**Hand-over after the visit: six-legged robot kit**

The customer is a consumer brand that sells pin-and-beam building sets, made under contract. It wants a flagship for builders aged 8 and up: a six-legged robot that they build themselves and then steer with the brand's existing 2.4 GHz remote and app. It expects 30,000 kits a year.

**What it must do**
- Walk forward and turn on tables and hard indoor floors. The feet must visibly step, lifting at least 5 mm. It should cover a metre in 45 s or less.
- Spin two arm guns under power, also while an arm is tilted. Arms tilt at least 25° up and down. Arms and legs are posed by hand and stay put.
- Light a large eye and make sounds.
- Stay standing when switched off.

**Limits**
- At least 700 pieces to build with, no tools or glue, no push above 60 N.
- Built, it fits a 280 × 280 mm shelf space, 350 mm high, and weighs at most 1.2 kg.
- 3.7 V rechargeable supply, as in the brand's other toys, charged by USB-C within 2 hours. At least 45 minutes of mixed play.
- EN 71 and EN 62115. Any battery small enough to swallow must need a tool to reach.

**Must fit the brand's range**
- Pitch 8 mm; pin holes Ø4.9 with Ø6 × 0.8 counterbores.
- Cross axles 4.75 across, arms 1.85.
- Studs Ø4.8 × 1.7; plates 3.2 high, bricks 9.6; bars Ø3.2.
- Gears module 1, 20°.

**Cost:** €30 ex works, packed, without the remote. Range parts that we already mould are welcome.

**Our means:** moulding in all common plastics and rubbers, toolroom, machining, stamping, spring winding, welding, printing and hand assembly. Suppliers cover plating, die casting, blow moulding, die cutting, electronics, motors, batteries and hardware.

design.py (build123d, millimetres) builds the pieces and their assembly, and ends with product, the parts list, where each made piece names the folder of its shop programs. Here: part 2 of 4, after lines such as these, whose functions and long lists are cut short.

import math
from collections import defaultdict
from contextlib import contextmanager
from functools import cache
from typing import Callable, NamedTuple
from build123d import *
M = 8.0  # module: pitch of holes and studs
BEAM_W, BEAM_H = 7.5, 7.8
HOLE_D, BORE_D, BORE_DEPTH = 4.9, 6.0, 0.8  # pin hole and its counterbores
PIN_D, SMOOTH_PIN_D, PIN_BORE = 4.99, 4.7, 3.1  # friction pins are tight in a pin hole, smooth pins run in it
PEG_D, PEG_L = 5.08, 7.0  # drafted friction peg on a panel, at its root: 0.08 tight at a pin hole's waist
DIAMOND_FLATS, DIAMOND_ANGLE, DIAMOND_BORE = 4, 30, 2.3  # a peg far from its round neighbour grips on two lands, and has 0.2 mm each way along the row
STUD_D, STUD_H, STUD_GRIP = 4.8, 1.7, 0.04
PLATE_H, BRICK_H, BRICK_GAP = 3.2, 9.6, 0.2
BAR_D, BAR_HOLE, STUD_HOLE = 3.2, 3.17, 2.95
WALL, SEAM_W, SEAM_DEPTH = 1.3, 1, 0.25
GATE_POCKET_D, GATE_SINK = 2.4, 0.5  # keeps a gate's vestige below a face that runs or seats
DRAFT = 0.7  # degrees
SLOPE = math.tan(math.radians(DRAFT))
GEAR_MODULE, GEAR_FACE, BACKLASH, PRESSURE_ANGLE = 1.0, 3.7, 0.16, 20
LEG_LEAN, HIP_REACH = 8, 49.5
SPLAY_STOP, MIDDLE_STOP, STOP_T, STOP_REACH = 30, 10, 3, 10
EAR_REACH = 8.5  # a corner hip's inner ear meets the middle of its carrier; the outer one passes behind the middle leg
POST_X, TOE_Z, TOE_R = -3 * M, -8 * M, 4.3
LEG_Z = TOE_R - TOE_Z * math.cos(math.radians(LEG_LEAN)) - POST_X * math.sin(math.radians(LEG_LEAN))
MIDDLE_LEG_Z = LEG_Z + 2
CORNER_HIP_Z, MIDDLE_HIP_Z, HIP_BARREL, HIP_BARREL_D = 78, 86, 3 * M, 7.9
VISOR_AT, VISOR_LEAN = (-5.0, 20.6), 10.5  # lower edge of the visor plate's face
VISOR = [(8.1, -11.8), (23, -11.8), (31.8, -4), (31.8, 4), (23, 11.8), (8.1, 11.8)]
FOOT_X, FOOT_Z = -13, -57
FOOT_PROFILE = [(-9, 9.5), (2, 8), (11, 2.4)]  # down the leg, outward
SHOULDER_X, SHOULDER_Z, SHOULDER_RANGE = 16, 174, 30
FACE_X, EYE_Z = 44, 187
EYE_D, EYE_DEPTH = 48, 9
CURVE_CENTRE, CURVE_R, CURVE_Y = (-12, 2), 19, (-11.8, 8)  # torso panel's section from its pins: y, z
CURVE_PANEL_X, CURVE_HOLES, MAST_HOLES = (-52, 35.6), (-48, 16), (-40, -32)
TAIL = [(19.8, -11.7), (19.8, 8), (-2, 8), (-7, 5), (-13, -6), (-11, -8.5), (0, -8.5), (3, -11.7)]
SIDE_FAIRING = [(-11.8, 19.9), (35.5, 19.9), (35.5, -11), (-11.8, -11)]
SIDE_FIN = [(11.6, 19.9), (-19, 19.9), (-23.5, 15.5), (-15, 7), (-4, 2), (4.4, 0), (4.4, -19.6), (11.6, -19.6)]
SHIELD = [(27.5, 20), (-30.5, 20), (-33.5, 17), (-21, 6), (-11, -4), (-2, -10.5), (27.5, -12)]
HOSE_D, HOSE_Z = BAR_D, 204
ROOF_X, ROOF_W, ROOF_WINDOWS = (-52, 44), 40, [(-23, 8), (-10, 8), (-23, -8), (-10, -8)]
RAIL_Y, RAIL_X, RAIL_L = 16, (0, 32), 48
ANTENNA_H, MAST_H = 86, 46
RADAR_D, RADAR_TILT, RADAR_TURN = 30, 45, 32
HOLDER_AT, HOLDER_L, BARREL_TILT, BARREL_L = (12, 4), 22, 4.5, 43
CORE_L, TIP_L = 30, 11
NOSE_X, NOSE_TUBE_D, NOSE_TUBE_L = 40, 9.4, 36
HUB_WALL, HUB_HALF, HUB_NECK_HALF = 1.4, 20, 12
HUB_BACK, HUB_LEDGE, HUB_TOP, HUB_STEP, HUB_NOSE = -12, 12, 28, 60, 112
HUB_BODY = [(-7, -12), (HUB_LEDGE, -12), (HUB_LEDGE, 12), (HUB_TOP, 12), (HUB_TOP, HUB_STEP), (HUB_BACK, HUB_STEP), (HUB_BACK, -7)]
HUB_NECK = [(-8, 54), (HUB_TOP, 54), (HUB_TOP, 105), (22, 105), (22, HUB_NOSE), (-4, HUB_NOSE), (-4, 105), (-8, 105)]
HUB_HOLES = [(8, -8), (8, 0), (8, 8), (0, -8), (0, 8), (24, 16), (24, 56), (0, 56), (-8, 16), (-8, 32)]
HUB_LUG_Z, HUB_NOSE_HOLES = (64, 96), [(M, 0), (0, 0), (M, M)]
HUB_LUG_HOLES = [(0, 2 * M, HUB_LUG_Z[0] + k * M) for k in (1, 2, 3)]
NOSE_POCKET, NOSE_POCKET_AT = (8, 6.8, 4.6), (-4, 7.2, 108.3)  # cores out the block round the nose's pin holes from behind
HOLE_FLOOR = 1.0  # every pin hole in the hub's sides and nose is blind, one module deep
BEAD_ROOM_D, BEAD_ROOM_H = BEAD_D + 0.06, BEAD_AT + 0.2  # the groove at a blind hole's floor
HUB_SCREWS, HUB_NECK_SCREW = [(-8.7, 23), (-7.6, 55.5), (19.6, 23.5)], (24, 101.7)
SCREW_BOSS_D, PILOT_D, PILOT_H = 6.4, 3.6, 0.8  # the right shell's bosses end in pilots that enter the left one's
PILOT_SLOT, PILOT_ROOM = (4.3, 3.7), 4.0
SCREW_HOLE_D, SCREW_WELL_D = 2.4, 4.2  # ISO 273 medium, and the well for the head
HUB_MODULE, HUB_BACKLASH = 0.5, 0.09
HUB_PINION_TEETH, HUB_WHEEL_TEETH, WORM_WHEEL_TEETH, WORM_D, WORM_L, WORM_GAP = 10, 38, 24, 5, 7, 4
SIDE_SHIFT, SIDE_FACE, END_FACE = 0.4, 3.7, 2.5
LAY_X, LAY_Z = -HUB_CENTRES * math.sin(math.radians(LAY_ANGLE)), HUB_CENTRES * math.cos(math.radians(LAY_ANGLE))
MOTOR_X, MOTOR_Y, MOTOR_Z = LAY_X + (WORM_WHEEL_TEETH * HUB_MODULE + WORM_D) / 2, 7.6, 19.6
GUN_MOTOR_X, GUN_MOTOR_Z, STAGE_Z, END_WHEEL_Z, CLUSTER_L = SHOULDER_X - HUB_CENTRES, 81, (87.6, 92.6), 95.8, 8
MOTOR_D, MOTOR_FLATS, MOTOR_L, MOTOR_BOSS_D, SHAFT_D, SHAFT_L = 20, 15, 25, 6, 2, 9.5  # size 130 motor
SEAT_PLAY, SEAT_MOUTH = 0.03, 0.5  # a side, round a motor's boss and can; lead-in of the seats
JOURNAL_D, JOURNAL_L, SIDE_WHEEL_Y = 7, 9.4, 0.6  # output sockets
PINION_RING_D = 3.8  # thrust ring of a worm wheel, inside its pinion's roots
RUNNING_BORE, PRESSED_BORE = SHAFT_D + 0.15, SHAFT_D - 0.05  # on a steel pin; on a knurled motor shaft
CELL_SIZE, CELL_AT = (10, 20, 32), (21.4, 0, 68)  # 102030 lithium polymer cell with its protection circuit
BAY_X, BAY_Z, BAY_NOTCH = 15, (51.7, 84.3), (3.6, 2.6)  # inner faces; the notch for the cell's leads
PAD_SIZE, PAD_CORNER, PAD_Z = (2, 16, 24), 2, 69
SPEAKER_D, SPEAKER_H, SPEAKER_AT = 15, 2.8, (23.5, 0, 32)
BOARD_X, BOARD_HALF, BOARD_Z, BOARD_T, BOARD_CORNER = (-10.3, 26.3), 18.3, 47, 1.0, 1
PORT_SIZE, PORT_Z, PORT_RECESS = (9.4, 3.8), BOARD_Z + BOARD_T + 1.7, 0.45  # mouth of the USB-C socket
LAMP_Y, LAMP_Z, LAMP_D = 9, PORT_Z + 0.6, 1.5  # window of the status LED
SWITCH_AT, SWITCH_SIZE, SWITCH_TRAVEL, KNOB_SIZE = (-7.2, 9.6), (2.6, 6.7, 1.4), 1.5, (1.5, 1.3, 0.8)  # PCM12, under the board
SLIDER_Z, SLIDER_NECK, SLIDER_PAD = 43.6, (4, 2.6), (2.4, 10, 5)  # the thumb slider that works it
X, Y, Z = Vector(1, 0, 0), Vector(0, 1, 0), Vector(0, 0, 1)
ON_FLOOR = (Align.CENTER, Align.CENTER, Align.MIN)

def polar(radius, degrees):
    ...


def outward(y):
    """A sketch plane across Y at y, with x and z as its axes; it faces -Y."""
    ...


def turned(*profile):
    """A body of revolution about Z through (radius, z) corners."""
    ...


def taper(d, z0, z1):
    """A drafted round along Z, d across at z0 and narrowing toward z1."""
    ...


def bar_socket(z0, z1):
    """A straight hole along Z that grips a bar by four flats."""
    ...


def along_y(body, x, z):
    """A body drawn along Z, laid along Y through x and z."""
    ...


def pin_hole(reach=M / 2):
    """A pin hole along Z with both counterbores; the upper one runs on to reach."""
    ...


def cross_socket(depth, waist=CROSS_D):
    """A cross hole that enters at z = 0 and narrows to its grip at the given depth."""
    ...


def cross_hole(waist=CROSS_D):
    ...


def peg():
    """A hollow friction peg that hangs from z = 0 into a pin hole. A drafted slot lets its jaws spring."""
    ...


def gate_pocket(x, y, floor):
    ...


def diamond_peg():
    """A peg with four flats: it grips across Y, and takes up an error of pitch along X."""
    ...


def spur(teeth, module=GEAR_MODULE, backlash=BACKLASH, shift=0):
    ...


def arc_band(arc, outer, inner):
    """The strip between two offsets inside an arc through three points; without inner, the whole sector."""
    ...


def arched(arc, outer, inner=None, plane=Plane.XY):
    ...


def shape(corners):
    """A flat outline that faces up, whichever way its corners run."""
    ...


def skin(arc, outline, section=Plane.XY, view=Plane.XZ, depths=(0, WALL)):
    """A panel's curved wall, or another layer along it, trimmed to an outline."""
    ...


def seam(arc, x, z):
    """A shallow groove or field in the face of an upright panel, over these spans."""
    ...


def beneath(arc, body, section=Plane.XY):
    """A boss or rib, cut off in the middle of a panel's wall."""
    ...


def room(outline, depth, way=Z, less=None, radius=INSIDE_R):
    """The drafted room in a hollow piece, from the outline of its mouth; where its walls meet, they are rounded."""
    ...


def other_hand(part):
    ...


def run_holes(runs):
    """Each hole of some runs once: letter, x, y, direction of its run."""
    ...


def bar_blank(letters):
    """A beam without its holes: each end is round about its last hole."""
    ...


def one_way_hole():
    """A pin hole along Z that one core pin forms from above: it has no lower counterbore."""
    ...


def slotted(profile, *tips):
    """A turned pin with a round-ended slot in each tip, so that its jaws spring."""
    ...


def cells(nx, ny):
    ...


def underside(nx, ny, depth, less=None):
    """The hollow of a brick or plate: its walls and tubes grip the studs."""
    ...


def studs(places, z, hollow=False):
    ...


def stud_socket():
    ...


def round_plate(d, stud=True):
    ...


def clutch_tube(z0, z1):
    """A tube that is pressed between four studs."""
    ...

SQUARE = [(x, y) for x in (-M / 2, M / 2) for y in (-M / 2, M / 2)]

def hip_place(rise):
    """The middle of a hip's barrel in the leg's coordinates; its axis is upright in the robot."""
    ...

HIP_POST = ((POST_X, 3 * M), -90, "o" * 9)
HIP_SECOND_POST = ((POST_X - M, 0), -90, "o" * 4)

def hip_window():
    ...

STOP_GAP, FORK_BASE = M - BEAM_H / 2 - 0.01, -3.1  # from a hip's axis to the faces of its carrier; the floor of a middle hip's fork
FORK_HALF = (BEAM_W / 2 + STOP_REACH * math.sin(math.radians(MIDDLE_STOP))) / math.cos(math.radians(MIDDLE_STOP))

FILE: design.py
def hip_stop(corner):
    """Plan of the stop at each end of a barrel. A corner hip's tail and ears meet its carrier; a middle hip's fork straddles the strut."""
    if corner:
        flank = lambda x: (x, (STOP_GAP + x * math.sin(math.radians(SPLAY_STOP))) / math.cos(math.radians(SPLAY_STOP)))
        half = [flank(-7.2), flank(-STOP_GAP), (0.08 - STOP_GAP, EAR_REACH), (-2.1, EAR_REACH), (-0.6, 3)]
    else:
        half = [(FORK_BASE, FORK_HALF), (-STOP_REACH, FORK_HALF), (-STOP_REACH, FORK_HALF + 1.8), (-1.2, FORK_HALF + 2.6), (-0.6, 3)]
    return shape(half + [(x, -y) for x, y in half[::-1]])


def hip_frame(rise, corner):
    """A leg's backbone: a post of pin holes, two arms, and the hip's barrel with a pin hole and a stop at each end."""
    hip = hip_place(rise)
    runs = [HIP_POST] + [HIP_SECOND_POST, ((POST_X - M, 0), 0, "oo"), ((POST_X - M, -3 * M), 0, "oo")] * corner
    half = HIP_BARREL / 2 - 0.1
    with BuildPart() as part:
        with BuildSketch(Plane.XZ):
            for z in (-M, M):
                root = (hip * Pos(0, 0, z)).position
                reach = (POST_X - 2.6 - root.X) / math.cos(math.radians(LEG_LEAN))
                with Locations(Location((root.X, root.Z), -LEG_LEAN)):
                    Rectangle(reach, 4, align=(Align.MIN, Align.CENTER))
        extrude(amount=3, both=True, taper=DRAFT)
        with Locations(Plane.XZ):
            add([bar_blank(letters).moved(Location(start, angle)) for start, angle, letters in runs])
            add([pin_hole().moved(Pos(x, z)) for _, x, z, _ in run_holes(runs)], mode=Mode.SUBTRACT)
        with Locations(hip):
            Cylinder(HIP_BARREL_D / 2, 2 * half)
        with BuildSketch(*[Plane(hip).offset(z) for z in (-half, half - STOP_T)]):
            add(hip_stop(corner))
        extrude(amount=STOP_T)
        with BuildSketch(Plane(hip) * Plane.YZ.location):  # draft on the stops
            for way in (-1, 1):
                for side in (-1, 1):
                    for z, lean in ((half, -1), (half - STOP_T, 1)):
                        foot, tip = HIP_BARREL_D / 2 + 0.1, STOP_REACH + 1
                        add(shape([(side * foot, way * z), (side * tip, way * z), (side * tip, way * (z + lean * (tip - foot) * SLOPE))]))
        extrude(amount=STOP_REACH + 1, both=True, mode=Mode.SUBTRACT)
        with Locations(hip * Pos(0, 0, M), hip * Rot(180, 0, 0) * Pos(0, 0, M)):
            add(one_way_hole(), mode=Mode.SUBTRACT)
        with Locations(hip):  # window that lets the pins' beads spring out
            add(hip_window(), mode=Mode.SUBTRACT)
    return part.part


def make_corner_hip_frame():
    return hip_frame(CORNER_HIP_Z - LEG_Z, True)


def make_middle_hip_frame():
    return hip_frame(MIDDLE_HIP_Z - MIDDLE_LEG_Z, False)


BRACKET_STUDS = [(M / 2 + x, y - M) for x, y in cells(3, 3)]
VISOR_STUDS = [(1.5 * M, -M), (1.5 * M, M)] + [((k + 1.5) * M, 0) for k in range(3)]
VISOR_UP = Vector(-math.sin(math.radians(VISOR_LEAN)), 0, math.cos(math.radians(VISOR_LEAN)))
VISOR_OUT = Vector(VISOR_UP.Z, 0, -VISOR_UP.X)
VISOR_ORIGIN = Vector(VISOR_AT[0], 0, VISOR_AT[1]) - VISOR_OUT * PLATE_H
VISOR_EYE = tuple((Vector(POST_X, 0, 4 * M) - VISOR_ORIGIN).dot(way) for way in (VISOR_UP, Y, VISOR_OUT))


def finned(outline, top, eye, eye_r, hole):
    """A plate with its studded face at z = 0 and an eye on a fin behind it."""
    x, _, z = eye
    with BuildPart() as part:
        with BuildSketch():
            Polygon(*outline, align=None)
        extrude(amount=2.4, dir=-Z)
        add(studs(top, 0))
        with BuildSketch(Plane.XZ):
            Polygon((x - 3, z), (x + 3, z), (min(x + 4.5, max(p[0] for p in outline)), -2), (x - 9, -2), align=None)
        extrude(amount=1.2, both=True)
        with BuildSketch(Plane.XZ):
            with Locations((x, z)):
                Circle(eye_r)
        extrude(amount=BEAM_H / 2, both=True, taper=DRAFT)
        add(along_y(hole, x, z), mode=Mode.SUBTRACT)
    return part.part


def make_visor_bracket():
    return finned([(0.1, -11.8), (23.9, -11.8), (23.9, 11.8), (0.1, 11.8)], BRACKET_STUDS, VISOR_EYE, BEAM_W / 2, pin_hole())


def make_visor_wedge():
    with BuildPart() as part:
        extrude(shape(VISOR), amount=PLATE_H, taper=DRAFT)
        add(underside(2, 3, 2).moved(Pos(1.5 * M, -M)), mode=Mode.SUBTRACT)
        add(studs(VISOR_STUDS, PLATE_H))
    return part.part


FOOT_EYE = (FOOT_Z - TOE_Z, 0, POST_X - FOOT_X)


def make_foot_bracket():
    """The dark plate behind the lower panels; its eye is the toe that meets the floor."""
    return finned([(-34, -7.9), (9, -7.9), (9, 7.9), (-34, 7.9)], SQUARE, FOOT_EYE, TOE_R, cross_hole())


def make_foot():
    """A curved wedge with bevelled flanks, on four studs."""
    (x0, h0), _, (x1, h1) = FOOT_PROFILE
    with BuildPart() as part:
        with BuildSketch(Plane.XZ):
            with BuildLine():
                ThreePointArc(*FOOT_PROFILE)
                Polyline((x1, h1), (x1 + 0.05, 0), (x0 - 0.2, 0), (x0, h0))
            make_face()
        extrude(amount=M, both=True)
        with BuildSketch(Plane.YZ):
            Polygon((-7.9, 0), (7.9, 0), (7.8, 3.4), (3.6, h0 + 0.6), (-3.6, h0 + 0.6), (-7.8, 3.4), align=None)
        extrude(amount=2 * M, both=True, mode=Mode.INTERSECT)
        add(underside(2, 2, 2).moved(Pos(-M / 2, -M / 2)), mode=Mode.SUBTRACT)
        with BuildSketch(Plane.XY.offset(2)):
            with Locations((-5, 0)):
                Rectangle(2.6, 7)
        extrude(amount=5, taper=3, mode=Mode.SUBTRACT)
        add(taper(4.6, 2, 6.4), mode=Mode.SUBTRACT)
    return part.part


# ======================================================================== torso

CURVE_SWEEP = [tuple(c + v for c, v in zip(CURVE_CENTRE, polar(CURVE_R, a))) for a in (100, 54, 8)]


def torso_curve(outline, holes, blind=()):
    """A quarter-round panel; its bosses stand one module above the origin."""
    with BuildPart() as part:
        add(skin(CURVE_SWEEP, outline, Plane.YZ, Plane.XY))
        for x, y, z in holes:
            add(beneath(CURVE_SWEEP, taper(8.6, 24, z - BEAM_H / 2).moved(Pos(x, y)), Plane.YZ))
            with Locations((x, y, z)):
                add(pin_hole(16), mode=Mode.SUBTRACT)
        for x, y in blind:
            add(beneath(CURVE_SWEEP, taper(7.4, 24, M / 2 + 0.1).moved(Pos(x, y)), Plane.YZ))
            add(taper(BAR_D, M / 2, 14).moved(Pos(x, y)), mode=Mode.SUBTRACT)
            add(peg().moved(Pos(x, y, M / 2 + 0.1)))
    return part.part


CURVE_PINS = [(x, 0, M) for x in CURVE_HOLES]
MAST_PINS = [(x, -M, 17) for x in MAST_HOLES]
CURVE_GATE = (sum(MAST_HOLES) / 2, -11, MAST_PINS[0][2] + BEAM_H / 2 - GATE_SINK)  # in the mast base's seat


def make_torso_panel_left():
    (x0, x1), (y0, y1) = CURVE_PANEL_X, CURVE_Y
    with BuildPart() as part:
        add(torso_curve([(x0, y0), (x1, y0), (x1, y1), (x0, y1)], CURVE_PINS))
        with BuildSketch(Plane.XY.offset(17)):  # seat for a mast base
            with Locations((sum(MAST_HOLES) / 2, -M)):
                SlotCenterToCenter(M, BEAM_W)
        extrude(amount=BEAM_H / 2, both=True, taper=DRAFT)
        with Locations(*MAST_PINS):
            add(pin_hole(6), mode=Mode.SUBTRACT)
        add(gate_pocket(*CURVE_GATE), mode=Mode.SUBTRACT)
    return part.part


def make_torso_panel_right():
    return other_hand(make_torso_panel_left())


def make_tail_left():
    return torso_curve(TAIL, [(0, 0, M)], [(2 * M, 0)])


def make_tail_right():
    return other_hand(make_tail_left())


SIDE_ARC = [(4.4, -22), (5.6, 4), (4.6, 28)]  # y, z
SHIELD_ARC = [(5.3, -20), (5.9, 4), (5.3, 28)]
SIDE_PEG, SIDE_HOSE, SIDE_STUD = (4 * M, 0), (0, HOSE_Z - 190), (4 * M, 11)
FIN_PEGS = [(0, M), (M, -2 * M)]


def wall_panel(arc, outline, pegs):
    """An upright panel that lies over one layer of beams and is pegged into the next. A second peg is a diamond one, which gives toward the first."""
    with BuildPart() as part:
        add(skin(arc, outline, Plane.YZ))
        for k, (x, z) in enumerate(pegs):
            tip, bore = (diamond_peg(), DIAMOND_BORE) if k else (peg(), PIN_BORE)
            add(beneath(arc, along_y(turned((bore / 2 - 0.1, -M / 2), (3.2, -M / 2), (3.33, 7), (bore / 2 - 0.24, 7)), x, z), Plane.YZ))
            add(along_y(tip.moved(Location((0, 0, -M / 2), math.degrees(math.atan2(pegs[0][1] - z, x - pegs[0][0])))), x, z))
    return part.part


def make_side_fairing_left():
    """The torso's flank, with a pin hole, a socket for a hose and a stud for the gold lever."""
    with BuildPart() as part:
        add(wall_panel(SIDE_ARC, SIDE_FAIRING, [SIDE_PEG]))
        add(seam(SIDE_ARC, (SIDE_FAIRING[0][0] - 1, SIDE_HOSE[0] + 5), (SIDE_HOSE[1] - 4, SIDE_HOSE[1] + 4)), mode=Mode.SUBTRACT)
        add(beneath(SIDE_ARC, along_y(taper(8.2, 7, -BEAM_H / 2), 0, 0), Plane.YZ))
        add(along_y(taper(7, 4.6, 7), *SIDE_HOSE))
        add(along_y(taper(7.4, 4.6, 6), *SIDE_STUD))
        add(along_y(studs([(0, 0)], 6), *SIDE_STUD))
        add(along_y(pin_hole(8), 0, 0), mode=Mode.SUBTRACT)
        add(along_y(taper(STUD_HOLE, 7, 3), *SIDE_HOSE), mode=Mode.SUBTRACT)
    return part.part


def make_side_fairing_right():
    return other_hand(make_side_fairing_left())


def make_side_fin_left():
    return wall_panel(SIDE_ARC, SIDE_FIN, FIN_PEGS)


def make_side_fin_right():
    return other_hand(make_side_fin_left())


SHIELD_PEGS, SHIELD_RAIL, SHIELD_STUD = [(0, 0), (2 * M, 0)], (-2 * M, 2 * M), (3 * M, 3)


def make_shield_left():
    """An arm's pointed outer panel, with a rail of three holes along its top."""
    with BuildPart() as part:
        add(skin(SHIELD_ARC, SHIELD, Plane.YZ))
        add(seam(SHIELD_ARC, (19, 19 + SEAM_W), (-13, 12)), mode=Mode.SUBTRACT)
        for x, z in SHIELD_PEGS:
            add(along_y(turned((0, M / 2), (3.2, M / 2), (3.2, 5), (0, 5)), x, z))
            add(along_y(peg().moved(Pos(0, 0, M / 2)), x, z))
        with BuildSketch(outward(4.8)):
            with Locations((SHIELD_RAIL[0] + M, SHIELD_RAIL[1])):
                Rectangle(3 * M, BEAM_H)
        extrude(amount=4.8 + BEAM_W / 2, taper=DRAFT)
        with Locations(*[(SHIELD_RAIL[0] + k * M, 0, SHIELD_RAIL[1]) for k in range(3)]):
            add(one_way_hole(), mode=Mode.SUBTRACT)
        add(along_y(taper(7.4, 5, 6.2), *SHIELD_STUD))
        add(along_y(studs([(0, 0)], 6.2), *SHIELD_STUD))
    return part.part


def make_shield_right():
    return other_hand(make_shield_left())


def make_launcher():
    """Two stepped barrels on a cross bar; it sits on one stud of a shield."""
    steps = [(0, -2), (1.7, -2), (1.7, 3), (2.2, 3.5), (2.2, 15), (1.9, 15.4), (1.9, 18), (1.4, 18.4), (1.4, 25), (0, 25)]
    with BuildPart() as part:
        add(round_plate(7.2, stud=False))
        with BuildSketch(Plane.XZ):
            with Locations((0, 2.4)):
                Circle(BAR_D / 2)
        extrude(amount=7.5, both=True)
        with Locations(*[Plane(origin=(0, y, 2.4), x_dir=Y, z_dir=X) for y in (-4.8, 4.8)]):
            add(turned(*steps))
        add(stud_socket(), mode=Mode.SUBTRACT)
    return part.part


ROOF_PINS = [(x, y) for x in (-2 * M, 2 * M) for y in (-RAIL_Y, RAIL_Y)]
ROOF_HOLES = ROOF_PINS + [(x, y) for x in RAIL_X for y in (-RAIL_Y, RAIL_Y)] + [(24, 0), (32, 0), (40, 0), (32, M), (32, -M), (-40, 0), (-32, -M), (-32, M)]
ROOF_STUDS = [(-32 + k * M, 0) for k in range(6)]
ROOF_GATE = (*ROOF_STUDS[4], BEAM_H / 2 + STUD_H - GATE_SINK)


def make_roof():
    """A skin on a rim, with bosses for pins and rails, four windows and a row of studs."""
    (x0, x1), top = ROOF_X, BEAM_H / 2
    with BuildPart() as part:
        with BuildSketch(Plane.XY.offset(-top)):
            with Locations(((x0 + x1) / 2, 0)):
                Rectangle(x1 - x0, ROOF_W)
        extrude(amount=BEAM_H, taper=DRAFT)
        fillet(part.edges().group_by(Axis.Z)[-1].sort_by(Axis.X)[-1], 1)
        with BuildSketch(Plane.XY.offset(-top), mode=Mode.PRIVATE) as mouth:
            with Locations(((x0 + x1) / 2, 0)):
                Rectangle(x1 - x0 - 2 * WALL, ROOF_W - 2 * WALL)
        add(room(mouth.sketch, BEAM_H - 1.5), mode=Mode.SUBTRACT)
        with BuildSketch(Plane.XY.offset(top - 1)):  # one cross-shaped boss for the holes at the front
            with Locations((RAIL_X[1], 0)):
                SlotCenterToCenter(2 * M, 7.9)
                SlotCenterToCenter(2 * RAIL_Y, 7.9, rotation=90)
        extrude(amount=1 - BEAM_H, taper=DRAFT)
        with Locations(*[(x, y) for x, y in ROOF_HOLES if x < RAIL_X[1] - M]):
            add(taper(7.7, top - 1, -top))
        with Locations(*ROOF_HOLES):
            add(pin_hole(), mode=Mode.SUBTRACT)
        with BuildSketch(Plane.XY.offset(top - 1.5)):
            with Locations(*ROOF_WINDOWS):
                Rectangle(9, 7)
        extrude(amount=2, mode=Mode.SUBTRACT)
        add(studs(ROOF_STUDS, top))
        add(gate_pocket(*ROOF_GATE), mode=Mode.SUBTRACT)
    return part.part


def make_rail():
    """A bar with two clips: the front one on a round peg, the rear one on a diamond peg."""
    x0, x1 = RAIL_X
    with BuildPart() as part:
        with Locations(Plane(origin=(x1 + 2 - RAIL_L, 0, 4.6), x_dir=Y, z_dir=X)):
            add(turned((0, 0), (1.6, 0), (1.6, 10), (2.1, 10.3), (2.1, 19), (1.6, 19.3), (1.6, 39), (2.2, 39.3), (2.2, RAIL_L), (0, RAIL_L)))
        with Locations((x0, 0), (x1, 0)):
            add(turned((0, 0), (3.4, 0), (3.4, 1.8), (2, 2.6), (2, 4.6), (0, 4.6)))
        add([diamond_peg().moved(Pos(x0, 0)), peg().moved(Pos(x1, 0))])
        with BuildSketch(*[Plane.YZ.offset(x) for x in RAIL_X]):  # the clips' jaws
            with Locations((0, 4.6)):
                Circle(2.9)
            with Locations((0, 6)):
                Rectangle(M, 2, align=(Align.CENTER, Align.MIN), mode=Mode.SUBTRACT)
        extrude(amount=1.5, both=True)
    return part.part


def make_mast_base():
    """Two sockets for bars, on two pegs."""
    with BuildPart() as part:
        with BuildSketch():
            with Locations((M / 2, 0)):
                SlotCenterToCenter(M, BEAM_W)
        extrude(amount=5, taper=DRAFT)
        with Locations((0, 0), (M, 0)):
            add(peg())
            add(bar_socket(0, 5), mode=Mode.SUBTRACT)
    return part.part


def make_mast():
    r = BAR_D / 2
    return turned((0, -4.5), (r - 0.3, -4.5), (r, -4.2), (r, 3), (2.1, 3), (2.1, 6), (r, 6), (r, MAST_H - 0.3), (r - 0.3, MAST_H), (0, MAST_H))


def make_antenna():
    """A whip on a collar, with a bead at its tip."""
    r = BAR_D / 2
    with BuildPart() as part:
        add(turned((0, -4.5), (r - 0.3, -4.5), (r, -4.2), (r, 6), (3.2, 6), (3.2, 9.5), (r, 10), (r, 19), (0.95, 19.5), (0.7, ANTENNA_H - 1), (0, ANTENNA_H - 1)))
        with Locations((0, 0, ANTENNA_H - 1.1)):
            Sphere(1.1)
    return part.part


def make_antenna_ring():
    r = BAR_HOLE / 2
    return turned((r + 0.04, 0), (3.2, 0), (3.2, 1.4), (2.6, 2), (2.6, 3.8), (3.2, 4.4), (3.2, 5.8), (r + 0.04, 5.8), (r, 2.9))


STALK_KNEE, STALK_REACH = 7, 10
RADAR_AXIS = Vector(math.sin(math.radians(RADAR_TILT)), 0, math.cos(math.radians(RADAR_TILT)))


def make_radar_stalk():
    """A bar with a knee, which tilts the radar ring forward."""
    r = BAR_D / 2
    with BuildPart() as part:
        add(turned((0, -4.5), (r - 0.3, -4.5), (r, -4.2), (r, 0), (3, 0), (3, 1.6), (2, 2.4), (2, STALK_KNEE), (0, STALK_KNEE)))
        with Locations((0, 0, STALK_KNEE)):
            Sphere(2.2)
        with Locations(Plane(origin=(0, 0, STALK_KNEE), x_dir=Y, z_dir=RADAR_AXIS)):
            add(turned((0, 0), (2, 0), (2, STALK_REACH - 4), (r, STALK_REACH - 4), (r, STALK_REACH - 0.2), (0, STALK_REACH - 0.2)))
    return part.part


def make_radar_ring():
    r = RADAR_D / 2
    with BuildPart() as part:
        add(turned((r - 1.6, 2), (r, 2), (r - 0.05, 4.9), (r - 1.55, 4.9)))
        with BuildSketch(Plane.XY.offset(2)):
            with PolarLocations(r / 2 - 0.4, 3, 90):
                Rectangle(r - 0.8, 1.8)
        extrude(amount=1.4)
        add(turned((0, 0), (2.9, 0), (3, 2), (2.9, 4.9), (0, 4.9)))
        add(studs([(0, 0)], 4.9))
        add(bar_socket(0, 4), mode=Mode.SUBTRACT)
    return part.part


# The face plate and the cheeks are drawn from the eye's centre: x to the robot's left, y up, z forward.
FACE_HALF = [(11.9, -59), (11.9, -43), (27.8, -43), (27.8, 15), (20, 15), (20, 30.6)]
FACE_ROUND_PEGS, FACE_DIAMOND_PEGS = ([(x, z - EYE_Z) for x in (-24, 24) for z in levels] for levels in ((166,), (150, 198)))
FACE_PEGS = FACE_ROUND_PEGS + FACE_DIAMOND_PEGS
FACE_HOLES = [(-22, -29), (22, -29)]
FACE_ROWS = {-55: (0, 8), -47: (0, 8), -39: (4, 12), -31: (4, 12), -12: (20,), -4: (20,), 9: (14, 22), 19: (4, 16), 27: (4, 16)}
FACE_STUDS = SQUARE + sorted({(side * x, y) for y, row in FACE_ROWS.items() for x in row for side in (1, -1)})


def tray(outline, depth):
    """A studless plate with its face at z = 0, hollow behind."""
    with BuildPart() as part:
        extrude(Pos(0, 0, -depth) * outline, amount=depth, dir=Z, taper=DRAFT)
        with BuildSketch(Plane.XY.offset(-depth), mode=Mode.PRIVATE) as mouth:
            add(outline)
            offset(amount=-WALL, kind=Kind.INTERSECTION)
        add(room(mouth.sketch, depth - 1.6), mode=Mode.SUBTRACT)
    return part.part


def back_pegs(places, depth, diamond=False):
    """Pegs on bosses behind a plate; diamond ones give along Y."""
    tip, bore = (diamond_peg(), DIAMOND_BORE) if diamond else (peg(), PIN_BORE)
    with BuildPart() as part:
        with Locations(*places):
            add(turned((bore / 2 - 0.1, -depth), (3, -depth), (3.1, -1), (bore / 2 - 0.2, -1)))
            add(tip.moved(Location((0, 0, -depth), 90 * diamond)))
    return part.part


def make_face_plate():
    with BuildSketch() as outline:
        Polygon(*FACE_HALF, *[(-x, y) for x, y in FACE_HALF[::-1]], align=None)
    with BuildPart() as part:
        add(tray(outline.sketch, M - 0.1))
        add(back_pegs(FACE_ROUND_PEGS, M - 0.1))
        add(back_pegs(FACE_DIAMOND_PEGS, M - 0.1, diamond=True))
        with Locations(*[(x, y, -M / 2) for x, y in FACE_HOLES]):
            add(taper(7.7, 3, -BEAM_H / 2))
            add(pin_hole(), mode=Mode.SUBTRACT)
        add(studs(FACE_STUDS, 0))
    return part.part


CHEEK_ARC, CHEEK_PEG, CHEEK_STUDS = [(40.5, 1), (35, 26), (20.2, 40.5)], (32, 198 - EYE_Z), [(26.2, 21.2), (32.2, 8)]
BROW_H = 2.6


def make_cheek_left():
    """Closes the front of the torso's curved panel; a curved brow stands along its edge."""
    rim, depth = Edge.make_three_point_arc(*CHEEK_ARC), M - 0.1

    def block(inset, top):
        x0, x1, y0, y1 = 20.2 + inset, 28 + inset, 1 + inset, 15.2 + inset
        with BuildPart() as body:
            extrude(Pos(0, 0, -depth) * shape([(x0, y1), (x1, y1), (x1, y0), (44, y0), (44, 44), (x0, 44)]), amount=depth + top, taper=DRAFT)
            add(taper(2 * (rim.radius - inset), -depth, top).moved(Pos(rim.arc_center)), mode=Mode.INTERSECT)
        return body.part

    with BuildPart() as part:
        add(block(0, 0))
        add(block(WALL, -1.6), mode=Mode.SUBTRACT)
        add(back_pegs([CHEEK_PEG], M - 0.1))
        with BuildSketch():
            add(arc_band(CHEEK_ARC, 0.5, 3))
            with Locations((31.5, 20.8)):
                Rectangle(21, 37, mode=Mode.INTERSECT)
        extrude(amount=BROW_H)
        with BuildSketch(Plane.XY.offset(BROW_H)):  # seams between the brow's three segments
            with Locations(rim.arc_center):
                with PolarLocations(rim.radius - 2, 2, 16, 40):
                    Rectangle(5, SEAM_W)
        extrude(amount=-SEAM_DEPTH, mode=Mode.SUBTRACT)
        add(studs(CHEEK_STUDS, 0))
    return part.part


def make_cheek_right():
    return other_hand(make_cheek_left())


def make_eye_dish():
    """A clear dome with a rim, a centre stud, and a tube that sits between the light brick's studs."""
    r, lip = EYE_D / 2, 2.4
    with BuildPart() as part:
        with BuildSketch(Plane.XZ):
            with BuildLine():
                Polyline((0, EYE_DEPTH - WALL), (0, EYE_DEPTH), (3, EYE_DEPTH))
                ThreePointArc((3, EYE_DEPTH), (14, EYE_DEPTH - 2), (r - 0.05, lip))
                Polyline((r - 0.05, lip), (r, 0), (r - WALL, 0), (r - WALL - 0.05, lip - 0.7))
                ThreePointArc((r - WALL - 0.05, lip - 0.7), (13.6, EYE_DEPTH - 2 - WALL), (3, EYE_DEPTH - WALL))
                Line((3, EYE_DEPTH - WALL), (0, EYE_DEPTH - WALL))
            make_face()
        revolve(axis=Axis.Z)
        add(clutch_tube(0, EYE_DEPTH - 1))
        add(studs([(0, 0)], EYE_DEPTH, hollow=True))
    return part.part


NOSE_TUBE_EYES, NOSE_TUBE_FRONT = [(-10, 8), (-10, 24)], (8, 4)


def make_nose_tube():
    """The plated tube on the chassis's front: two eyes behind, one in front, and two rings on top."""
    r = NOSE_TUBE_D / 2
    with BuildPart() as part:
        Cylinder(r, NOSE_TUBE_L, align=ON_FLOOR)
        for x, z in (*NOSE_TUBE_EYES, NOSE_TUBE_FRONT):
            with BuildSketch(Plane.XZ):
                with Locations((x / 2, z)):
                    Rectangle(abs(x), 3)
            extrude(amount=1.4, both=True)
            add(along_y(bar_blank("o"), x, z))
            add(along_y(pin_hole(), x, z), mode=Mode.SUBTRACT)
        with BuildSketch(Plane.XY.offset(NOSE_TUBE_L - 1.6)):
            with Locations((-2, 6.2), (-2, -6.2)):
                Circle(3.2)
                Circle(2, mode=Mode.SUBTRACT)
        extrude(amount=1.6)
        add(taper(NOSE_TUBE_D - 2.4, NOSE_TUBE_L, -1), mode=Mode.SUBTRACT)
    return part.part


GUARD_ARC = [(-14, 17.5), (0, 16.5), (10, 12.4)]
GUARD = [(-11, 17), (8.5, 15), (8.5, -20), (-5, -17), (-5, 6), (-11, 6)]
GUARD_PEGS, GUARD_SLOT, GUARD_SLOT_AT = [(0, 0)], (14, 4.2), (4.4, -10.5)


def make_nose_guard_left():
    """A plated side shield of the nose, with a rimmed slot."""
    (long, wide), rim = GUARD_SLOT, 1.1
    with BuildPart() as part:
        with BuildSketch(Plane.XZ):
            with Locations(GUARD_SLOT_AT):
                SlotOverall(long + 2 * rim, wide + 2 * rim, rotation=90)
        extrude(amount=30, both=True)
        add(arched(GUARD_ARC, -0.5, WALL / 2), mode=Mode.INTERSECT)
        add(skin(GUARD_ARC, GUARD))
        with BuildSketch(Plane.XZ):
            with Locations(GUARD_SLOT_AT):
                SlotOverall(long, wide, rotation=90)
        extrude(amount=30, both=True, mode=Mode.SUBTRACT)
        for x, z in GUARD_PEGS:
            add(beneath(GUARD_ARC, along_y(turned((PIN_BORE / 2 - 0.1, M / 2), (3.1, M / 2), (3.28, 18), (PIN_BORE / 2 - 0.28, 18)), x, z)))
            add(along_y(peg().moved(Pos(0, 0, M / 2)), x, z))
    return part.part


def make_nose_guard_right():
    return other_hand(make_nose_guard_left())


# ======================================================================== guns

HOLDER_WAY = Vector(-math.sin(math.radians(BARREL_TILT)), 0, math.cos(math.radians(BARREL_TILT)))


def make_barrel_holder():
    """A split peg, a knuckle and a square sleeve that leans its barrel toward the gun's axis."""
    sleeve = Plane(origin=(0, 0, 0), x_dir=(HOLDER_WAY.Z, 0, -HOLDER_WAY.X), z_dir=HOLDER_WAY)
    with BuildPart() as part:
        add(slotted([(0, 0), (PIN_D / 2, 0), (PIN_D / 2, 0.5 - PEG_L), (PIN_D / 2 - 0.4, -PEG_L), (0, -PEG_L)], -PEG_L))
        add(turned((0, 0), (3.3, 0), (3.3, 1.6), (2.2, 2.4), (0, 2.4)))
        with BuildSketch(sleeve * Plane.XZ.location):
            with Locations((0, 5)):
                Rectangle(4.6, 8)
        extrude(amount=1.7, both=True)
        with BuildSketch(sleeve * Plane.XZ.location):
            with Locations((0, (8 + HOLDER_L) / 2)):
                Rectangle(5.3, HOLDER_L - 8)
        extrude(amount=2.6, both=True, taper=DRAFT)
        with Locations(sleeve):
            add(bar_socket(HOLDER_L - 5, HOLDER_L), mode=Mode.SUBTRACT)
            add(taper(2.6, HOLDER_L - 5, 9), mode=Mode.SUBTRACT)
            with Locations((0, 0, HOLDER_L - 8)):
                Cylinder(0.6, M, rotation=(90, 0, 0), mode=Mode.SUBTRACT)
    return part.part


def make_barrel():
    """A clear lance: a bar, two rings, a tapering shaft and a bar again."""
    r = BAR_D / 2
    rings = [(2.2, 0), (2.2, 1.5), (1.7, 2), (1.7, 4), (2.2, 4.5), (2.2, 6)]
    return turned((0, -4.5), (r - 0.3, -4.5), (r, -4.2), (r, 0), *rings, (r, BARREL_L - 9), (r, BARREL_L - 0.3), (r - 0.3, BARREL_L), (0, BARREL_L))


def make_gun_core():
    """Joins the gun's axle to the middle barrel."""
    with BuildPart() as part:
        add(turned((0, 0), (3.4, 0), (3.4, 9), (2.7, 11), (2.7, CORE_L), (0, CORE_L)))
        add(cross_socket(M), mode=Mode.SUBTRACT)
        add(bar_socket(CORE_L - 5, CORE_L), mode=Mode.SUBTRACT)
        add(taper(2.6, CORE_L - 5, 9.5), mode=Mode.SUBTRACT)
    return part.part


def make_gun_tip():
    """A cone that is pressed over the middle barrel's end."""
    r = BAR_HOLE / 2
    return turned((2.3, 0), (3.6, 0), (3.7, 1.4), (2.5, TIP_L), (r, TIP_L), (r + 0.04, TIP_L - 3), (2.1, TIP_L - 3.6))


# ======================================================================== power hub


def hub_teeth(teeth, shift=0):
    return spur(teeth, HUB_MODULE, HUB_BACKLASH, shift)

def output_socket(length, face, shift=0):  # wheel, hub and journal
    """A wheel with a hub, a journal and a cross socket; it stands on z = 0."""
    with BuildPart() as part:
        extrude(hub_teeth(HUB_WHEEL_TEETH, shift), amount=face)
        shoulder = length - JOURNAL_L
        add(turned((0, face), (4.4, face), (4.3, shoulder), (JOURNAL_D / 2, shoulder), (JOURNAL_D / 2 - 0.1, length - 0.3), (JOURNAL_D / 2 - 0.4, length), (0, length)))
        with Locations(Location((0, 0, length), (180, 0, 0))):
            add(cross_socket(M), mode=Mode.SUBTRACT)
        Cylinder(RUNNING_BORE / 2, shoulder - 0.5, align=ON_FLOOR, mode=Mode.SUBTRACT)
    return part.part


def make_side_socket():
    with BuildPart() as part:
        add(output_socket(HUB_HALF - SIDE_WHEEL_Y, SIDE_FACE, -SIDE_SHIFT))
        with BuildSketch():  # thrust ring: it meets its twin's, and keeps each wheel off the other side's pinion
            Circle(JOURNAL_D / 2)
            Circle(RUNNING_BORE / 2, mode=Mode.SUBTRACT)
        extrude(amount=0.1 - SIDE_WHEEL_Y)
        with BuildSketch(Plane.XY.offset(SIDE_FACE)):  # the wheel is cored to a web
            Circle(7.4)
            Circle(4.5, mode=Mode.SUBTRACT)
        extrude(amount=2 - SIDE_FACE, taper=DRAFT, mode=Mode.SUBTRACT)
    return part.part


def make_end_socket():
    return output_socket(HUB_NOSE - END_WHEEL_Z, END_FACE)


def cluster(teeth, face, length, shift=0):
    """A wheel and its pinion, which run on a steel pin."""
    with BuildPart() as part:
        extrude(hub_teeth(teeth), amount=face)
        extrude(Pos(0, 0, face) * hub_teeth(HUB_PINION_TEETH, shift), amount=length - face)
        Cylinder(RUNNING_BORE / 2, length, align=ON_FLOOR, mode=Mode.SUBTRACT)
    return part.part


CLUSTER_FACE = 2.4
WORM_WHEEL_Y = MOTOR_Y + CLUSTER_FACE / 2


def make_worm_wheel():
    """Its pinion's teeth end level with those of the socket that it drives."""
    teeth_end = WORM_WHEEL_Y - SIDE_WHEEL_Y
    with BuildPart() as part:
        add(cluster(WORM_WHEEL_TEETH, CLUSTER_FACE, teeth_end, SIDE_SHIFT))
        with BuildSketch(Plane.XY.offset(teeth_end)):  # thrust ring: it meets its twin's, and keeps each pinion off the other side's wheel
            Circle(PINION_RING_D / 2)
            Circle(RUNNING_BORE / 2, mode=Mode.SUBTRACT)
        extrude(amount=SIDE_WHEEL_Y - 0.1)
    return part.part


def make_cluster_gear():
    return cluster(HUB_WHEEL_TEETH, CLUSTER_FACE, CLUSTER_L)


def make_motor_pinion():
    with BuildPart() as part:
        extrude(hub_teeth(HUB_PINION_TEETH), amount=5)
        Cylinder(PRESSED_BORE / 2, 5, align=ON_FLOOR, mode=Mode.SUBTRACT)
    return part.part


WORM_LEAD = math.pi * HUB_MODULE


def make_worm():
    """Single start, right-handed; its groove crosses +X at z = 0."""
    pitch, flank = WORM_D / 2, math.tan(math.radians(PRESSURE_ANGLE))
    half = lambda r: WORM_LEAD / 4 + 0.1 + (r - pitch) * flank
    root, tip = pitch - 1.2 * HUB_MODULE, pitch + 0.9 * HUB_MODULE
    with BuildPart() as groove:
        with BuildLine():
            Helix(WORM_LEAD, WORM_LEAD, pitch)
        with BuildSketch(Plane.XZ):
            Polygon((root, -half(root)), (tip + 0.1, -half(tip + 0.1)), (tip + 0.1, half(tip + 0.1)), (root, half(root)), align=None)
        sweep(is_frenet=True)
    with BuildPart() as part:
        Cylinder(tip, WORM_L, align=ON_FLOOR, rotation=(0, 0, 90))
        for turn in range(-1, math.ceil(WORM_L / WORM_LEAD) + 1):
            add(groove.part.moved(Pos(0, 0, turn * WORM_LEAD)), mode=Mode.SUBTRACT)
        Cylinder(PRESSED_BORE / 2, WORM_L, align=ON_FLOOR, mode=Mode.SUBTRACT)
    return part.part


def motor_section(play=0.0):
    with BuildSketch() as section:
        Circle(MOTOR_D / 2 + play)
        Rectangle(2 * MOTOR_D, MOTOR_FLATS + 2 * play, mode=Mode.INTERSECT)
    return section.sketch


def make_motor():
    """Case of a size 130 motor; its front face is at z = 0."""
    with BuildPart() as part:
        extrude(motor_section(), amount=-MOTOR_L)
        add(turned((0, -MOTOR_L - 2), (5, -MOTOR_L - 2), (5, -1), (MOTOR_BOSS_D / 2, -1), (MOTOR_BOSS_D / 2, 1.6), (0, 1.6)))
        add(turned((0, -MOTOR_L), (SHAFT_D / 2 + 0.02, -MOTOR_L), (SHAFT_D / 2 + 0.02, -21), (6.3, -21), (6.3, -4), (SHAFT_D / 2 + 0.02, -4), (SHAFT_D / 2 + 0.02, 1.6), (0, 1.6)), mode=Mode.SUBTRACT)
    return part.part


def make_motor_rotor():
    r = SHAFT_D / 2
    return turned((0, 0.2 - MOTOR_L), (r, 0.2 - MOTOR_L), (r, -20.9), (6, -20.9), (6, -4.1), (r, -4.1), (r, SHAFT_L), (0, SHAFT_L))


def dowel(length):
    r = SHAFT_D / 2
    return turned((0, 0), (r - 0.2, 0), (r, 0.2), (r, length - 0.2), (r - 0.2, length), (0, length))


LAY_PIN_L, SOCKET_PIN_L, STAGE_PINS = 28, 20, ((85.5, 16), (91, 12))


def make_lay_pin():
    return dowel(LAY_PIN_L)


def make_socket_pin():  # it runs in both side sockets, so that each carries the other's inner end
    return dowel(SOCKET_PIN_L)


def make_first_stage_pin():
    return dowel(STAGE_PINS[0][1])


def make_second_stage_pin():
    return dowel(STAGE_PINS[1][1])


SCREW_L, SCREW_SEAT = 8, 3


def make_hub_screw():
    with BuildPart() as part:
        add(turned((0, -SCREW_L), (0.2, -SCREW_L), (1, 1.6 - SCREW_L), (1, 0), (1.9, 0), (1.9, 0.95), (1.3, 1.65), (0, 1.65)))
        with Locations((0, 0, 1.65)):
            Box(2, 0.5, 1.8, mode=Mode.SUBTRACT)
            Box(0.5, 2, 1.8, mode=Mode.SUBTRACT)
    return part.part


def make_cell():
    with BuildPart() as part:
        Box(*CELL_SIZE)
        fillet(part.edges().filter_by(Axis.Z), 2)
    return part.part


def make_cell_pad():
    thickness, width, length = PAD_SIZE
    with BuildPart() as part:
        with BuildSketch():
            RectangleRounded(width, length, PAD_CORNER)
        extrude(amount=thickness)
    return part.part


KNOB_ROOT = 0.9  # how far the switch's knob reaches into its case


def make_switch_case():
    """Hangs from z = 0; its knob points to -X."""
    with BuildPart() as part:
        with Locations((0, 0, -SWITCH_SIZE[2] / 2)):
            Box(*SWITCH_SIZE)
            with Locations((-SWITCH_SIZE[0] / 2, 0)):
                Box(2 * KNOB_ROOT + 0.1, KNOB_SIZE[1] + SWITCH_TRAVEL, KNOB_SIZE[2] + 0.1, mode=Mode.SUBTRACT)
    return part.part


def make_switch_knob():
    with BuildPart() as part:
        with Locations((KNOB_ROOT - SWITCH_SIZE[0] / 2, 0, -SWITCH_SIZE[2] / 2)):
            Box(KNOB_SIZE[0] + KNOB_ROOT, *KNOB_SIZE[1:], align=(Align.MAX, Align.CENTER, Align.CENTER))
    return part.part


def make_power_slider():
    """A ribbed pad outside the hub's back, a neck through it, and inside a plate that shuts the slot and forks the switch's knob.

    The outer face of the wall is at x = 0.
    """
    (thick, wide, high), play, plate, prong = SLIDER_PAD, 0.15, 1.4, 2.4
    inside, top = HUB_WALL + play, BOARD_Z - 0.15 - SLIDER_Z
    with BuildPart() as part:
        with BuildSketch():
            with Locations((-play, 0)):
                Rectangle(thick, wide, align=(Align.MAX, Align.CENTER))
            with Locations(*[(-play - thick, k * wide / 4) for k in (-1, 0, 1)]):
                Circle(0.65, mode=Mode.SUBTRACT)
        extrude(amount=high / 2, both=True, taper=DRAFT)
        with Locations((HUB_WALL / 2, 0)):
            Box(HUB_WALL + 4 * play, *SLIDER_NECK)
        with BuildSketch():
            with Locations((inside, -wide / 2)):
                Rectangle(plate, wide / 2 + SWITCH_AT[1] + prong, align=(Align.MIN, Align.MIN))
        extrude(amount=top, both=True, taper=DRAFT)
        with Locations((inside, SWITCH_AT[1] - prong, top)):  # it passes under the legs of the charging socket
            Box(4 * plate, 2 * wide, 2.4, align=(Align.CENTER, Align.MAX, Align.CENTER), mode=Mode.SUBTRACT)
        with Locations((inside, SWITCH_AT[1], top)):
            Box(4 * plate, KNOB_SIZE[1] + 0.06, 2.2, mode=Mode.SUBTRACT)
    return part.part


def make_speaker():
    r = SPEAKER_D / 2
    return turned((0, 0), (r, 0), (r, SPEAKER_H), (r - 1, SPEAKER_H), (r - 1.4, SPEAKER_H - 0.5), (0, SPEAKER_H - 0.5))


def make_hub_board():
    with BuildPart() as part:
        with BuildSketch():
            with Locations((sum(BOARD_X) / 2, 0)):
                RectangleRounded(BOARD_X[1] - BOARD_X[0], 2 * BOARD_HALF, BOARD_CORNER)
        extrude(amount=BOARD_T)
    return part.part


# Ribs across the hub: z of the lower face, x from, x to, y of the free edge, y of the wall behind
RIB_T, RIB_DRAFT, ROOT_R, GROOVE_Y, CRADLE_Z = 1.2, 0.55, 0.35, 17, 34.4
BAY_WALL = RIB_T + 0.05  # at its root
HUB_RIBS = [
    (MOTOR_Z - 0.1 - RIB_T, -11, 15, 0, HUB_HALF), (CRADLE_Z, -11, 27, 0, HUB_HALF), (MOTOR_Z + MOTOR_L + 0.1, -3, 13, 13.2, HUB_HALF),  # walking motors
    (28.4, 21, 27, 0, HUB_HALF),  # speaker
    *[(z, BAY_X - BAY_WALL, 27, 0, HUB_HALF) for z in (BAY_Z[0] - RIB_T, BAY_Z[1])],  # floor and roof of the cell's bay
    (GUN_MOTOR_Z - MOTOR_L - 0.1 - RIB_T, 4.4, 10, 7.8, HUB_HALF), *[(z, -7, BAY_X - RIB_T / 2, 0, HUB_NECK_HALF) for z in (62, 75, GUN_MOTOR_Z + 0.1)],  # gun motor
    (STAGE_Z[1] - 0.2 - RIB_T, -7, 10.5, 0, HUB_NECK_HALF), (HUB_NOSE - JOURNAL_L + 0.2, -7, 27, 0, HUB_NECK_HALF),  # gun gears
]
# Lips and end stop of the board's groove, given like the ribs
BOARD_LIPS = [(BOARD_Z - 0.1 - RIB_T, -11, 27, GROOVE_Y, HUB_HALF), (BOARD_Z + BOARD_T + 0.1, -11, 27, GROOVE_Y, HUB_HALF), (BOARD_Z - 0.1, BOARD_X[1] + 0.05, 27.6, 15, HUB_HALF)]
# Ribs along the hub: x of the middle, thickness, z from, z to, y of the free edge, y of the wall behind
HUB_FINS = [
    (BAY_X - RIB_T / 2, RIB_T + 0.1, BAY_Z[0] - BAY_WALL, BAY_Z[1] + BAY_WALL, 0, HUB_HALF),  # back of the bay
    (SHOULDER_X, 3.6, BAY_Z[1] + 0.6, STAGE_Z[0] - 0.2, 0, HUB_NECK_HALF), (GUN_MOTOR_X, 3.6, STAGE_Z[1] + CLUSTER_L + 0.2, HUB_NOSE - JOURNAL_L + 0.8, 0, HUB_NECK_HALF),  # seats of the gears' pins
    (M / 2, 15.4, HUB_NOSE - JOURNAL_L + 0.8, HUB_NOSE - HUB_WALL / 2, 0, HUB_NECK_HALF),  # block round the nose's pin holes
]
# Two fins of the right shell reach over the seam, and hold the left motor while the left shell comes down
MOTOR_GUIDES = [(MOTOR_X + way * (MOTOR_D / 2 + 0.85), 1.6, 27.4, CRADLE_Z - 1.8, -MOTOR_Y, HUB_HALF) for way in (-1, 1)]
HUB_STUDS = [(y, 16 + k * M) for y in (0, M, 2 * M) for k in range(6) if y == 2 * M or k not in (1, 2, 3)] + [(y, 64 + k * M) for y in (0, M) for k in range(5)]
HUB_STEP_STUDS, HUB_OPEN_STUDS = [(y, z) for y in (0, M, 2 * M) for z in (-M, 0)], (16, 48, 64)
GRILLE_D = 1.2
GRILLE_HOLES = [(y, SPEAKER_AT[2] + z) for y, zs in ((1.3, (-5.2, -2.6, 0, 2.6, 5.2)), (3.6, (-3.9, -1.3, 1.3, 3.9)), (5.9, (0,))) for z in zs]


def hub_block(inset):
    """The left half of the hub's outer form, or of the room in it."""
    with BuildPart() as block:
        for outline, half in ((HUB_BODY, HUB_HALF), (HUB_NECK, HUB_NECK_HALF)):
            with BuildSketch(Plane.XZ, mode=Mode.PRIVATE) as seam_face:
                Polygon(*outline, align=None)
                if inset:
                    offset(amount=-inset, kind=Kind.INTERSECTION)
            if inset:
                add(room(seam_face.sketch, half - inset, Y, radius=inset / 2))
            else:
                extrude(seam_face.sketch, amount=half, dir=Y, taper=DRAFT)
    return block.part


def open_seat(radius):
    """The straight-sided way into a seat from a walking motor's axis, which widens toward the seam and has a lead-in there."""
    throat = radius + MOTOR_Y * 1.5 * SLOPE
    half = [(radius, MOTOR_Y), (throat, SEAT_MOUTH), (throat + SEAT_MOUTH, 0)]
    return shape([(MOTOR_X + x, y) for x, y in half] + [(MOTOR_X - x, y) for x, y in half[::-1]])


def hub_rooms():
    """What the ribs must leave free for the motors, the speaker, the board and the cell's leads; each is open toward the seam."""
    with BuildPart() as rooms:
        with BuildSketch(Plane.XY.offset(MOTOR_Z)):
            with Locations((MOTOR_X, MOTOR_Y)):
                add(motor_section(SEAT_PLAY))
            add(open_seat(MOTOR_D / 2 + SEAT_PLAY))
        extrude(amount=MOTOR_L)
        with BuildSketch(Plane.XY.offset(MOTOR_Z)):
            with Locations((MOTOR_X, MOTOR_Y)):
                Circle(MOTOR_BOSS_D / 2 + SEAT_PLAY)
            add(open_seat(MOTOR_BOSS_D / 2 + SEAT_PLAY))
        extrude(amount=-2)
        with BuildSketch(Plane.YZ.offset(SPEAKER_AT[0] - 0.1)):
            with Locations((0, SPEAKER_AT[2])):
                Circle(SPEAKER_D / 2 + 0.08)
        extrude(amount=HUB_TOP - HUB_WALL - SPEAKER_AT[0] + 0.1)
        with BuildSketch(Plane.XY.offset(GUN_MOTOR_Z - MOTOR_L)):
            with Locations(Location((GUN_MOTOR_X, 0), 90)):
                add(motor_section(0.08))
        extrude(amount=MOTOR_L)
        with Locations((GUN_MOTOR_X, 0, GUN_MOTOR_Z)):
            Cylinder(MOTOR_BOSS_D / 2 + 0.08, 2, align=ON_FLOOR)
        with BuildSketch(Plane.YZ.offset(BOARD_X[0] - 0.2)):  # lead-in of the board's groove
            with Locations((GROOVE_Y, BOARD_Z + BOARD_T / 2)):
                RegularPolygon(BOARD_T / 2 + SEAT_MOUTH, 4)
        extrude(amount=BOARD_X[1] - BOARD_X[0] + 0.2)
        with BuildSketch(Plane.XZ):
            with Locations((BAY_X - RIB_T / 2, BAY_Z[0] + 0.2)):
                Rectangle(2 * RIB_T, BAY_NOTCH[1], align=(Align.CENTER, Align.MIN))
        extrude(amount=BAY_NOTCH[0] / 2, dir=Y, taper=DRAFT)
    return rooms.part


def hub_ribs(ribs, fins):
    plans = [((x0 + x1) / 2, z + RIB_T / 2, x1 - x0, RIB_T + 0.1, edge, wall) for z, x0, x1, edge, wall in ribs]
    plans += [(x, (z0 + z1) / 2, thickness, z1 - z0, edge, wall) for x, thickness, z0, z1, edge, wall in fins]
    with BuildPart() as part:
        for x, z, width, height, edge, wall in plans:
            with BuildSketch(outward(wall - 1)):
                with Locations((x, z)):
                    Rectangle(width, height)
            extrude(amount=wall - 1 - edge, taper=RIB_DRAFT)
    return part.part


@cache
def hub_inside():
    """The room between the walls and ribs of a shell. The ribs' roots are rounded."""
    with BuildPart() as inside:
        add(hub_block(HUB_WALL))
        add([hub_ribs([rib], []) for rib in HUB_RIBS] + [hub_ribs([], [fin]) for fin in HUB_FINS], mode=Mode.SUBTRACT)
        fillet([edge for edge in inside.edges(Select.NEW) if edge.center().Y > 0.01], ROOT_R)
        add(hub_rooms() & hub_block(HUB_WALL))
    return inside.part


def blind_hole():
    """A pin hole in the hub's side or nose, along Z. In the side, the shallow groove for a pin's beads strips off the core pin."""
    mouth, seat, floor = HUB_HALF - BORE_DEPTH - 0.1, HUB_HALF - M + BEAD_ROOM_H, HUB_HALF - M
    groove = BEAD_ROOM_D / 2
    return turned(
        (0, HUB_HALF), (BORE_D / 2 + 0.02, HUB_HALF), (BORE_D / 2, mouth), (HOLE_D / 2 + 0.05, mouth), (HOLE_D / 2 - 0.02, seat),
        (groove, seat - 0.22), (groove - 0.02, floor + 0.4), (groove - 0.2, floor), (0, floor),
    )


def lead_in(d, z):
    """A 45 degree mouth on a bore along Z that is entered from below, at z."""
    return turned((0, z), (d / 2 + SEAT_MOUTH, z), (d / 2 - 0.1, z + SEAT_MOUTH + 0.1), (0, z + SEAT_MOUTH + 0.1))


def port_recess():
    """A shallow band across the hub's back, which lets the body of a USB-C plug seat."""
    with BuildPart() as recess:
        with BuildSketch(Plane.XZ):
            with Locations((HUB_BACK + PORT_RECESS, PORT_Z)):
                Rectangle(2, 7.6, align=(Align.MAX, Align.CENTER))
        extrude(amount=HUB_HALF + 1, dir=Y, taper=-DRAFT)
    return recess.part


def nose_holes():
    return [blind_hole().moved(Pos(x, y, HUB_NOSE - HUB_HALF)) for x, y in HUB_NOSE_HOLES]


def bead_channel():
    """Opens the groove of the nose's outer pin hole toward the seam, so that the core forms it."""
    x, y = HUB_NOSE_HOLES[-1]
    with BuildPart() as channel:
        with BuildSketch(outward(y)):
            with Locations((x, HUB_NOSE - M + BEAD_ROOM_H / 2)):
                Rectangle(BEAD_ROOM_D + 0.1, BEAD_ROOM_H + 0.04)
        extrude(amount=y + 1, taper=-RIB_DRAFT)
    return channel.part


def nose_pocket():
    depth, width, height = NOSE_POCKET
    with BuildSketch(Plane.YZ.offset(NOSE_POCKET_AT[0])) as mouth:
        with Locations(NOSE_POCKET_AT[1:]):
            Rectangle(width, height)
    return room(mouth.sketch, depth, X, radius=HUB_WALL / 2)


def back_windows(left):
    """Mouth of the charging socket and slot of the slider; the left shell also has the LED's window."""
    with BuildPart() as windows:
        with BuildSketch(Plane.YZ.offset(HUB_BACK - 1)):
            with Locations((0, PORT_Z)):
                RectangleRounded(*PORT_SIZE, 0.5)
            with Locations((0, SLIDER_Z)):
                Rectangle(SLIDER_NECK[0] + SWITCH_TRAVEL + 0.2, SLIDER_NECK[1] + 0.3)
            if left:
                with Locations((LAMP_Y, LAMP_Z)):
                    Circle(LAMP_D / 2)
        extrude(amount=HUB_WALL + 1.3)
    return windows.part


def hub_shell(left):  # ribs, bosses and bearing seats
    """Half of the hub's case, drawn as the left one. The screws' heads lie in the left half."""
    inner, bearing = HUB_HALF - HUB_WALL, HUB_HALF - JOURNAL_L + 0.2
    screws = [(x, z, HUB_HALF) for x, z in HUB_SCREWS] + [(*HUB_NECK_SCREW, HUB_NECK_HALF)]
    with BuildPart() as part:
        add(hub_block(0))
        add(hub_inside(), mode=Mode.SUBTRACT)
        add(hub_ribs(BOARD_LIPS, []) - hub_rooms())
        add([along_y(taper(7.4, inner + 0.4, HUB_HALF - M - HOLE_FLOOR), x, z) for x, z in HUB_HOLES])
        add(along_y(taper(10, inner + 0.4, bearing), 0, 0))
        add(along_y(taper(4.6, inner + 0.4, WORM_WHEEL_Y + 0.2), LAY_X, LAY_Z))
        add([along_y(taper(SCREW_BOSS_D if left else 5, half - 1, 0), x, z) for x, z, half in screws])
        if not left:
            add(hub_ribs([], MOTOR_GUIDES))
            add([along_y(turned((0, 0), (PILOT_D / 2, 0), (PILOT_D / 2, 0.3 - PILOT_H), (PILOT_D / 2 - 0.3, -PILOT_H), (0, -PILOT_H)), x, z) for x, z, _ in screws])
        with BuildSketch(outward(HUB_NECK_HALF - 0.5)):  # lug along the neck
            with Locations((0, sum(HUB_LUG_Z) / 2 - 0.4)):
                SlotCenterToCenter(HUB_LUG_Z[1] - HUB_LUG_Z[0] + 0.8, BEAM_H, rotation=90)
        extrude(amount=HUB_HALF - HUB_NECK_HALF + 0.5, dir=Y, taper=DRAFT)
        for x, places in ((HUB_TOP, HUB_STUDS), (HUB_LEDGE, HUB_STEP_STUDS)):
            with BuildSketch(Plane.YZ.offset(x - 0.5)):
                with Locations(*places):
                    Circle(STUD_D / 2)
                Rectangle(2 * M, 4 * HUB_NOSE, align=(Align.MAX, Align.CENTER), mode=Mode.SUBTRACT)
            extrude(amount=STUD_H + 0.5)
        with BuildSketch(Plane.YZ.offset(HUB_TOP)):
            with Locations(*[(0, z) for z in HUB_OPEN_STUDS]):
                Circle(STUD_HOLE / 2)
        extrude(amount=STUD_H, mode=Mode.SUBTRACT)
        add([along_y(blind_hole(), x, z) for x, z in HUB_HOLES + [(0, z) for z in HUB_LUG_Z]], mode=Mode.SUBTRACT)
        add(along_y(taper(JOURNAL_D + 0.2, 9, HUB_HALF), 0, 0), mode=Mode.SUBTRACT)
        add(along_y(lead_in(JOURNAL_D, bearing), 0, 0), mode=Mode.SUBTRACT)
        with BuildSketch(Plane.XZ):  # the worm wheels' pin is pressed into one shell, free in the other, and shut in by both
            with Locations((LAY_X, LAY_Z)):
                Circle((SHAFT_D + 0.05 if left else SHAFT_D - 0.02) / 2)
        extrude(amount=LAY_PIN_L / 2 + 0.2, dir=Y, mode=Mode.SUBTRACT)
        add(along_y(lead_in(SHAFT_D, WORM_WHEEL_Y + 0.2), LAY_X, LAY_Z), mode=Mode.SUBTRACT)
        for x, z, half in screws:
            r, well = SCREW_HOLE_D / 2, SCREW_WELL_D / 2
            clear = turned((0, 0), (r, 0), (r + 0.05, SCREW_SEAT), (well, SCREW_SEAT), (well + half * SLOPE * 0.8, half), (0, half))
            add(along_y(clear if left else taper(1.65, -PILOT_H, SCREW_L - SCREW_SEAT + 0.8), x, z), mode=Mode.SUBTRACT)
        if left:
            with BuildSketch(Plane.XZ):
                with Locations(*HUB_SCREWS):
                    Circle(PILOT_ROOM / 2)
                with Locations(HUB_NECK_SCREW):
                    SlotOverall(*PILOT_SLOT, rotation=math.degrees(math.atan2(HUB_NECK_SCREW[1] - LAY_Z, HUB_NECK_SCREW[0] - LAY_X)))
            extrude(amount=PILOT_H + 0.1, dir=Y, mode=Mode.SUBTRACT)
        with Locations(*[Location(at, (0, 90, 0)) for at in HUB_LUG_HOLES]):
            add(pin_hole(), mode=Mode.SUBTRACT)
        with BuildSketch(Plane.YZ.offset(HUB_TOP - HUB_WALL - 0.2)):
            with Locations(*GRILLE_HOLES):
                Circle(GRILLE_D / 2)
        extrude(amount=2, mode=Mode.SUBTRACT)
        add(nose_holes(), mode=Mode.SUBTRACT)
        add(bead_channel(), mode=Mode.SUBTRACT)
        add(nose_pocket(), mode=Mode.SUBTRACT)
        with Locations((SHOULDER_X, 0, HUB_NOSE - JOURNAL_L)):
            Cylinder(JOURNAL_D / 2 + 0.1, M + 4, align=ON_FLOOR, mode=Mode.SUBTRACT)
        for x, (z, length) in zip((SHOULDER_X, GUN_MOTOR_X), STAGE_PINS):
            with Locations((x, 0, z)):
                Cylinder(SHAFT_D / 2 - 0.015, length, align=ON_FLOOR, mode=Mode.SUBTRACT)
        add(back_windows(left), mode=Mode.SUBTRACT)
        add(port_recess(), mode=Mode.SUBTRACT)
    return part.part


def make_hub_shell_left():
    return hub_shell(True)


def make_hub_shell_right():
    return other_hand(hub_shell(False))
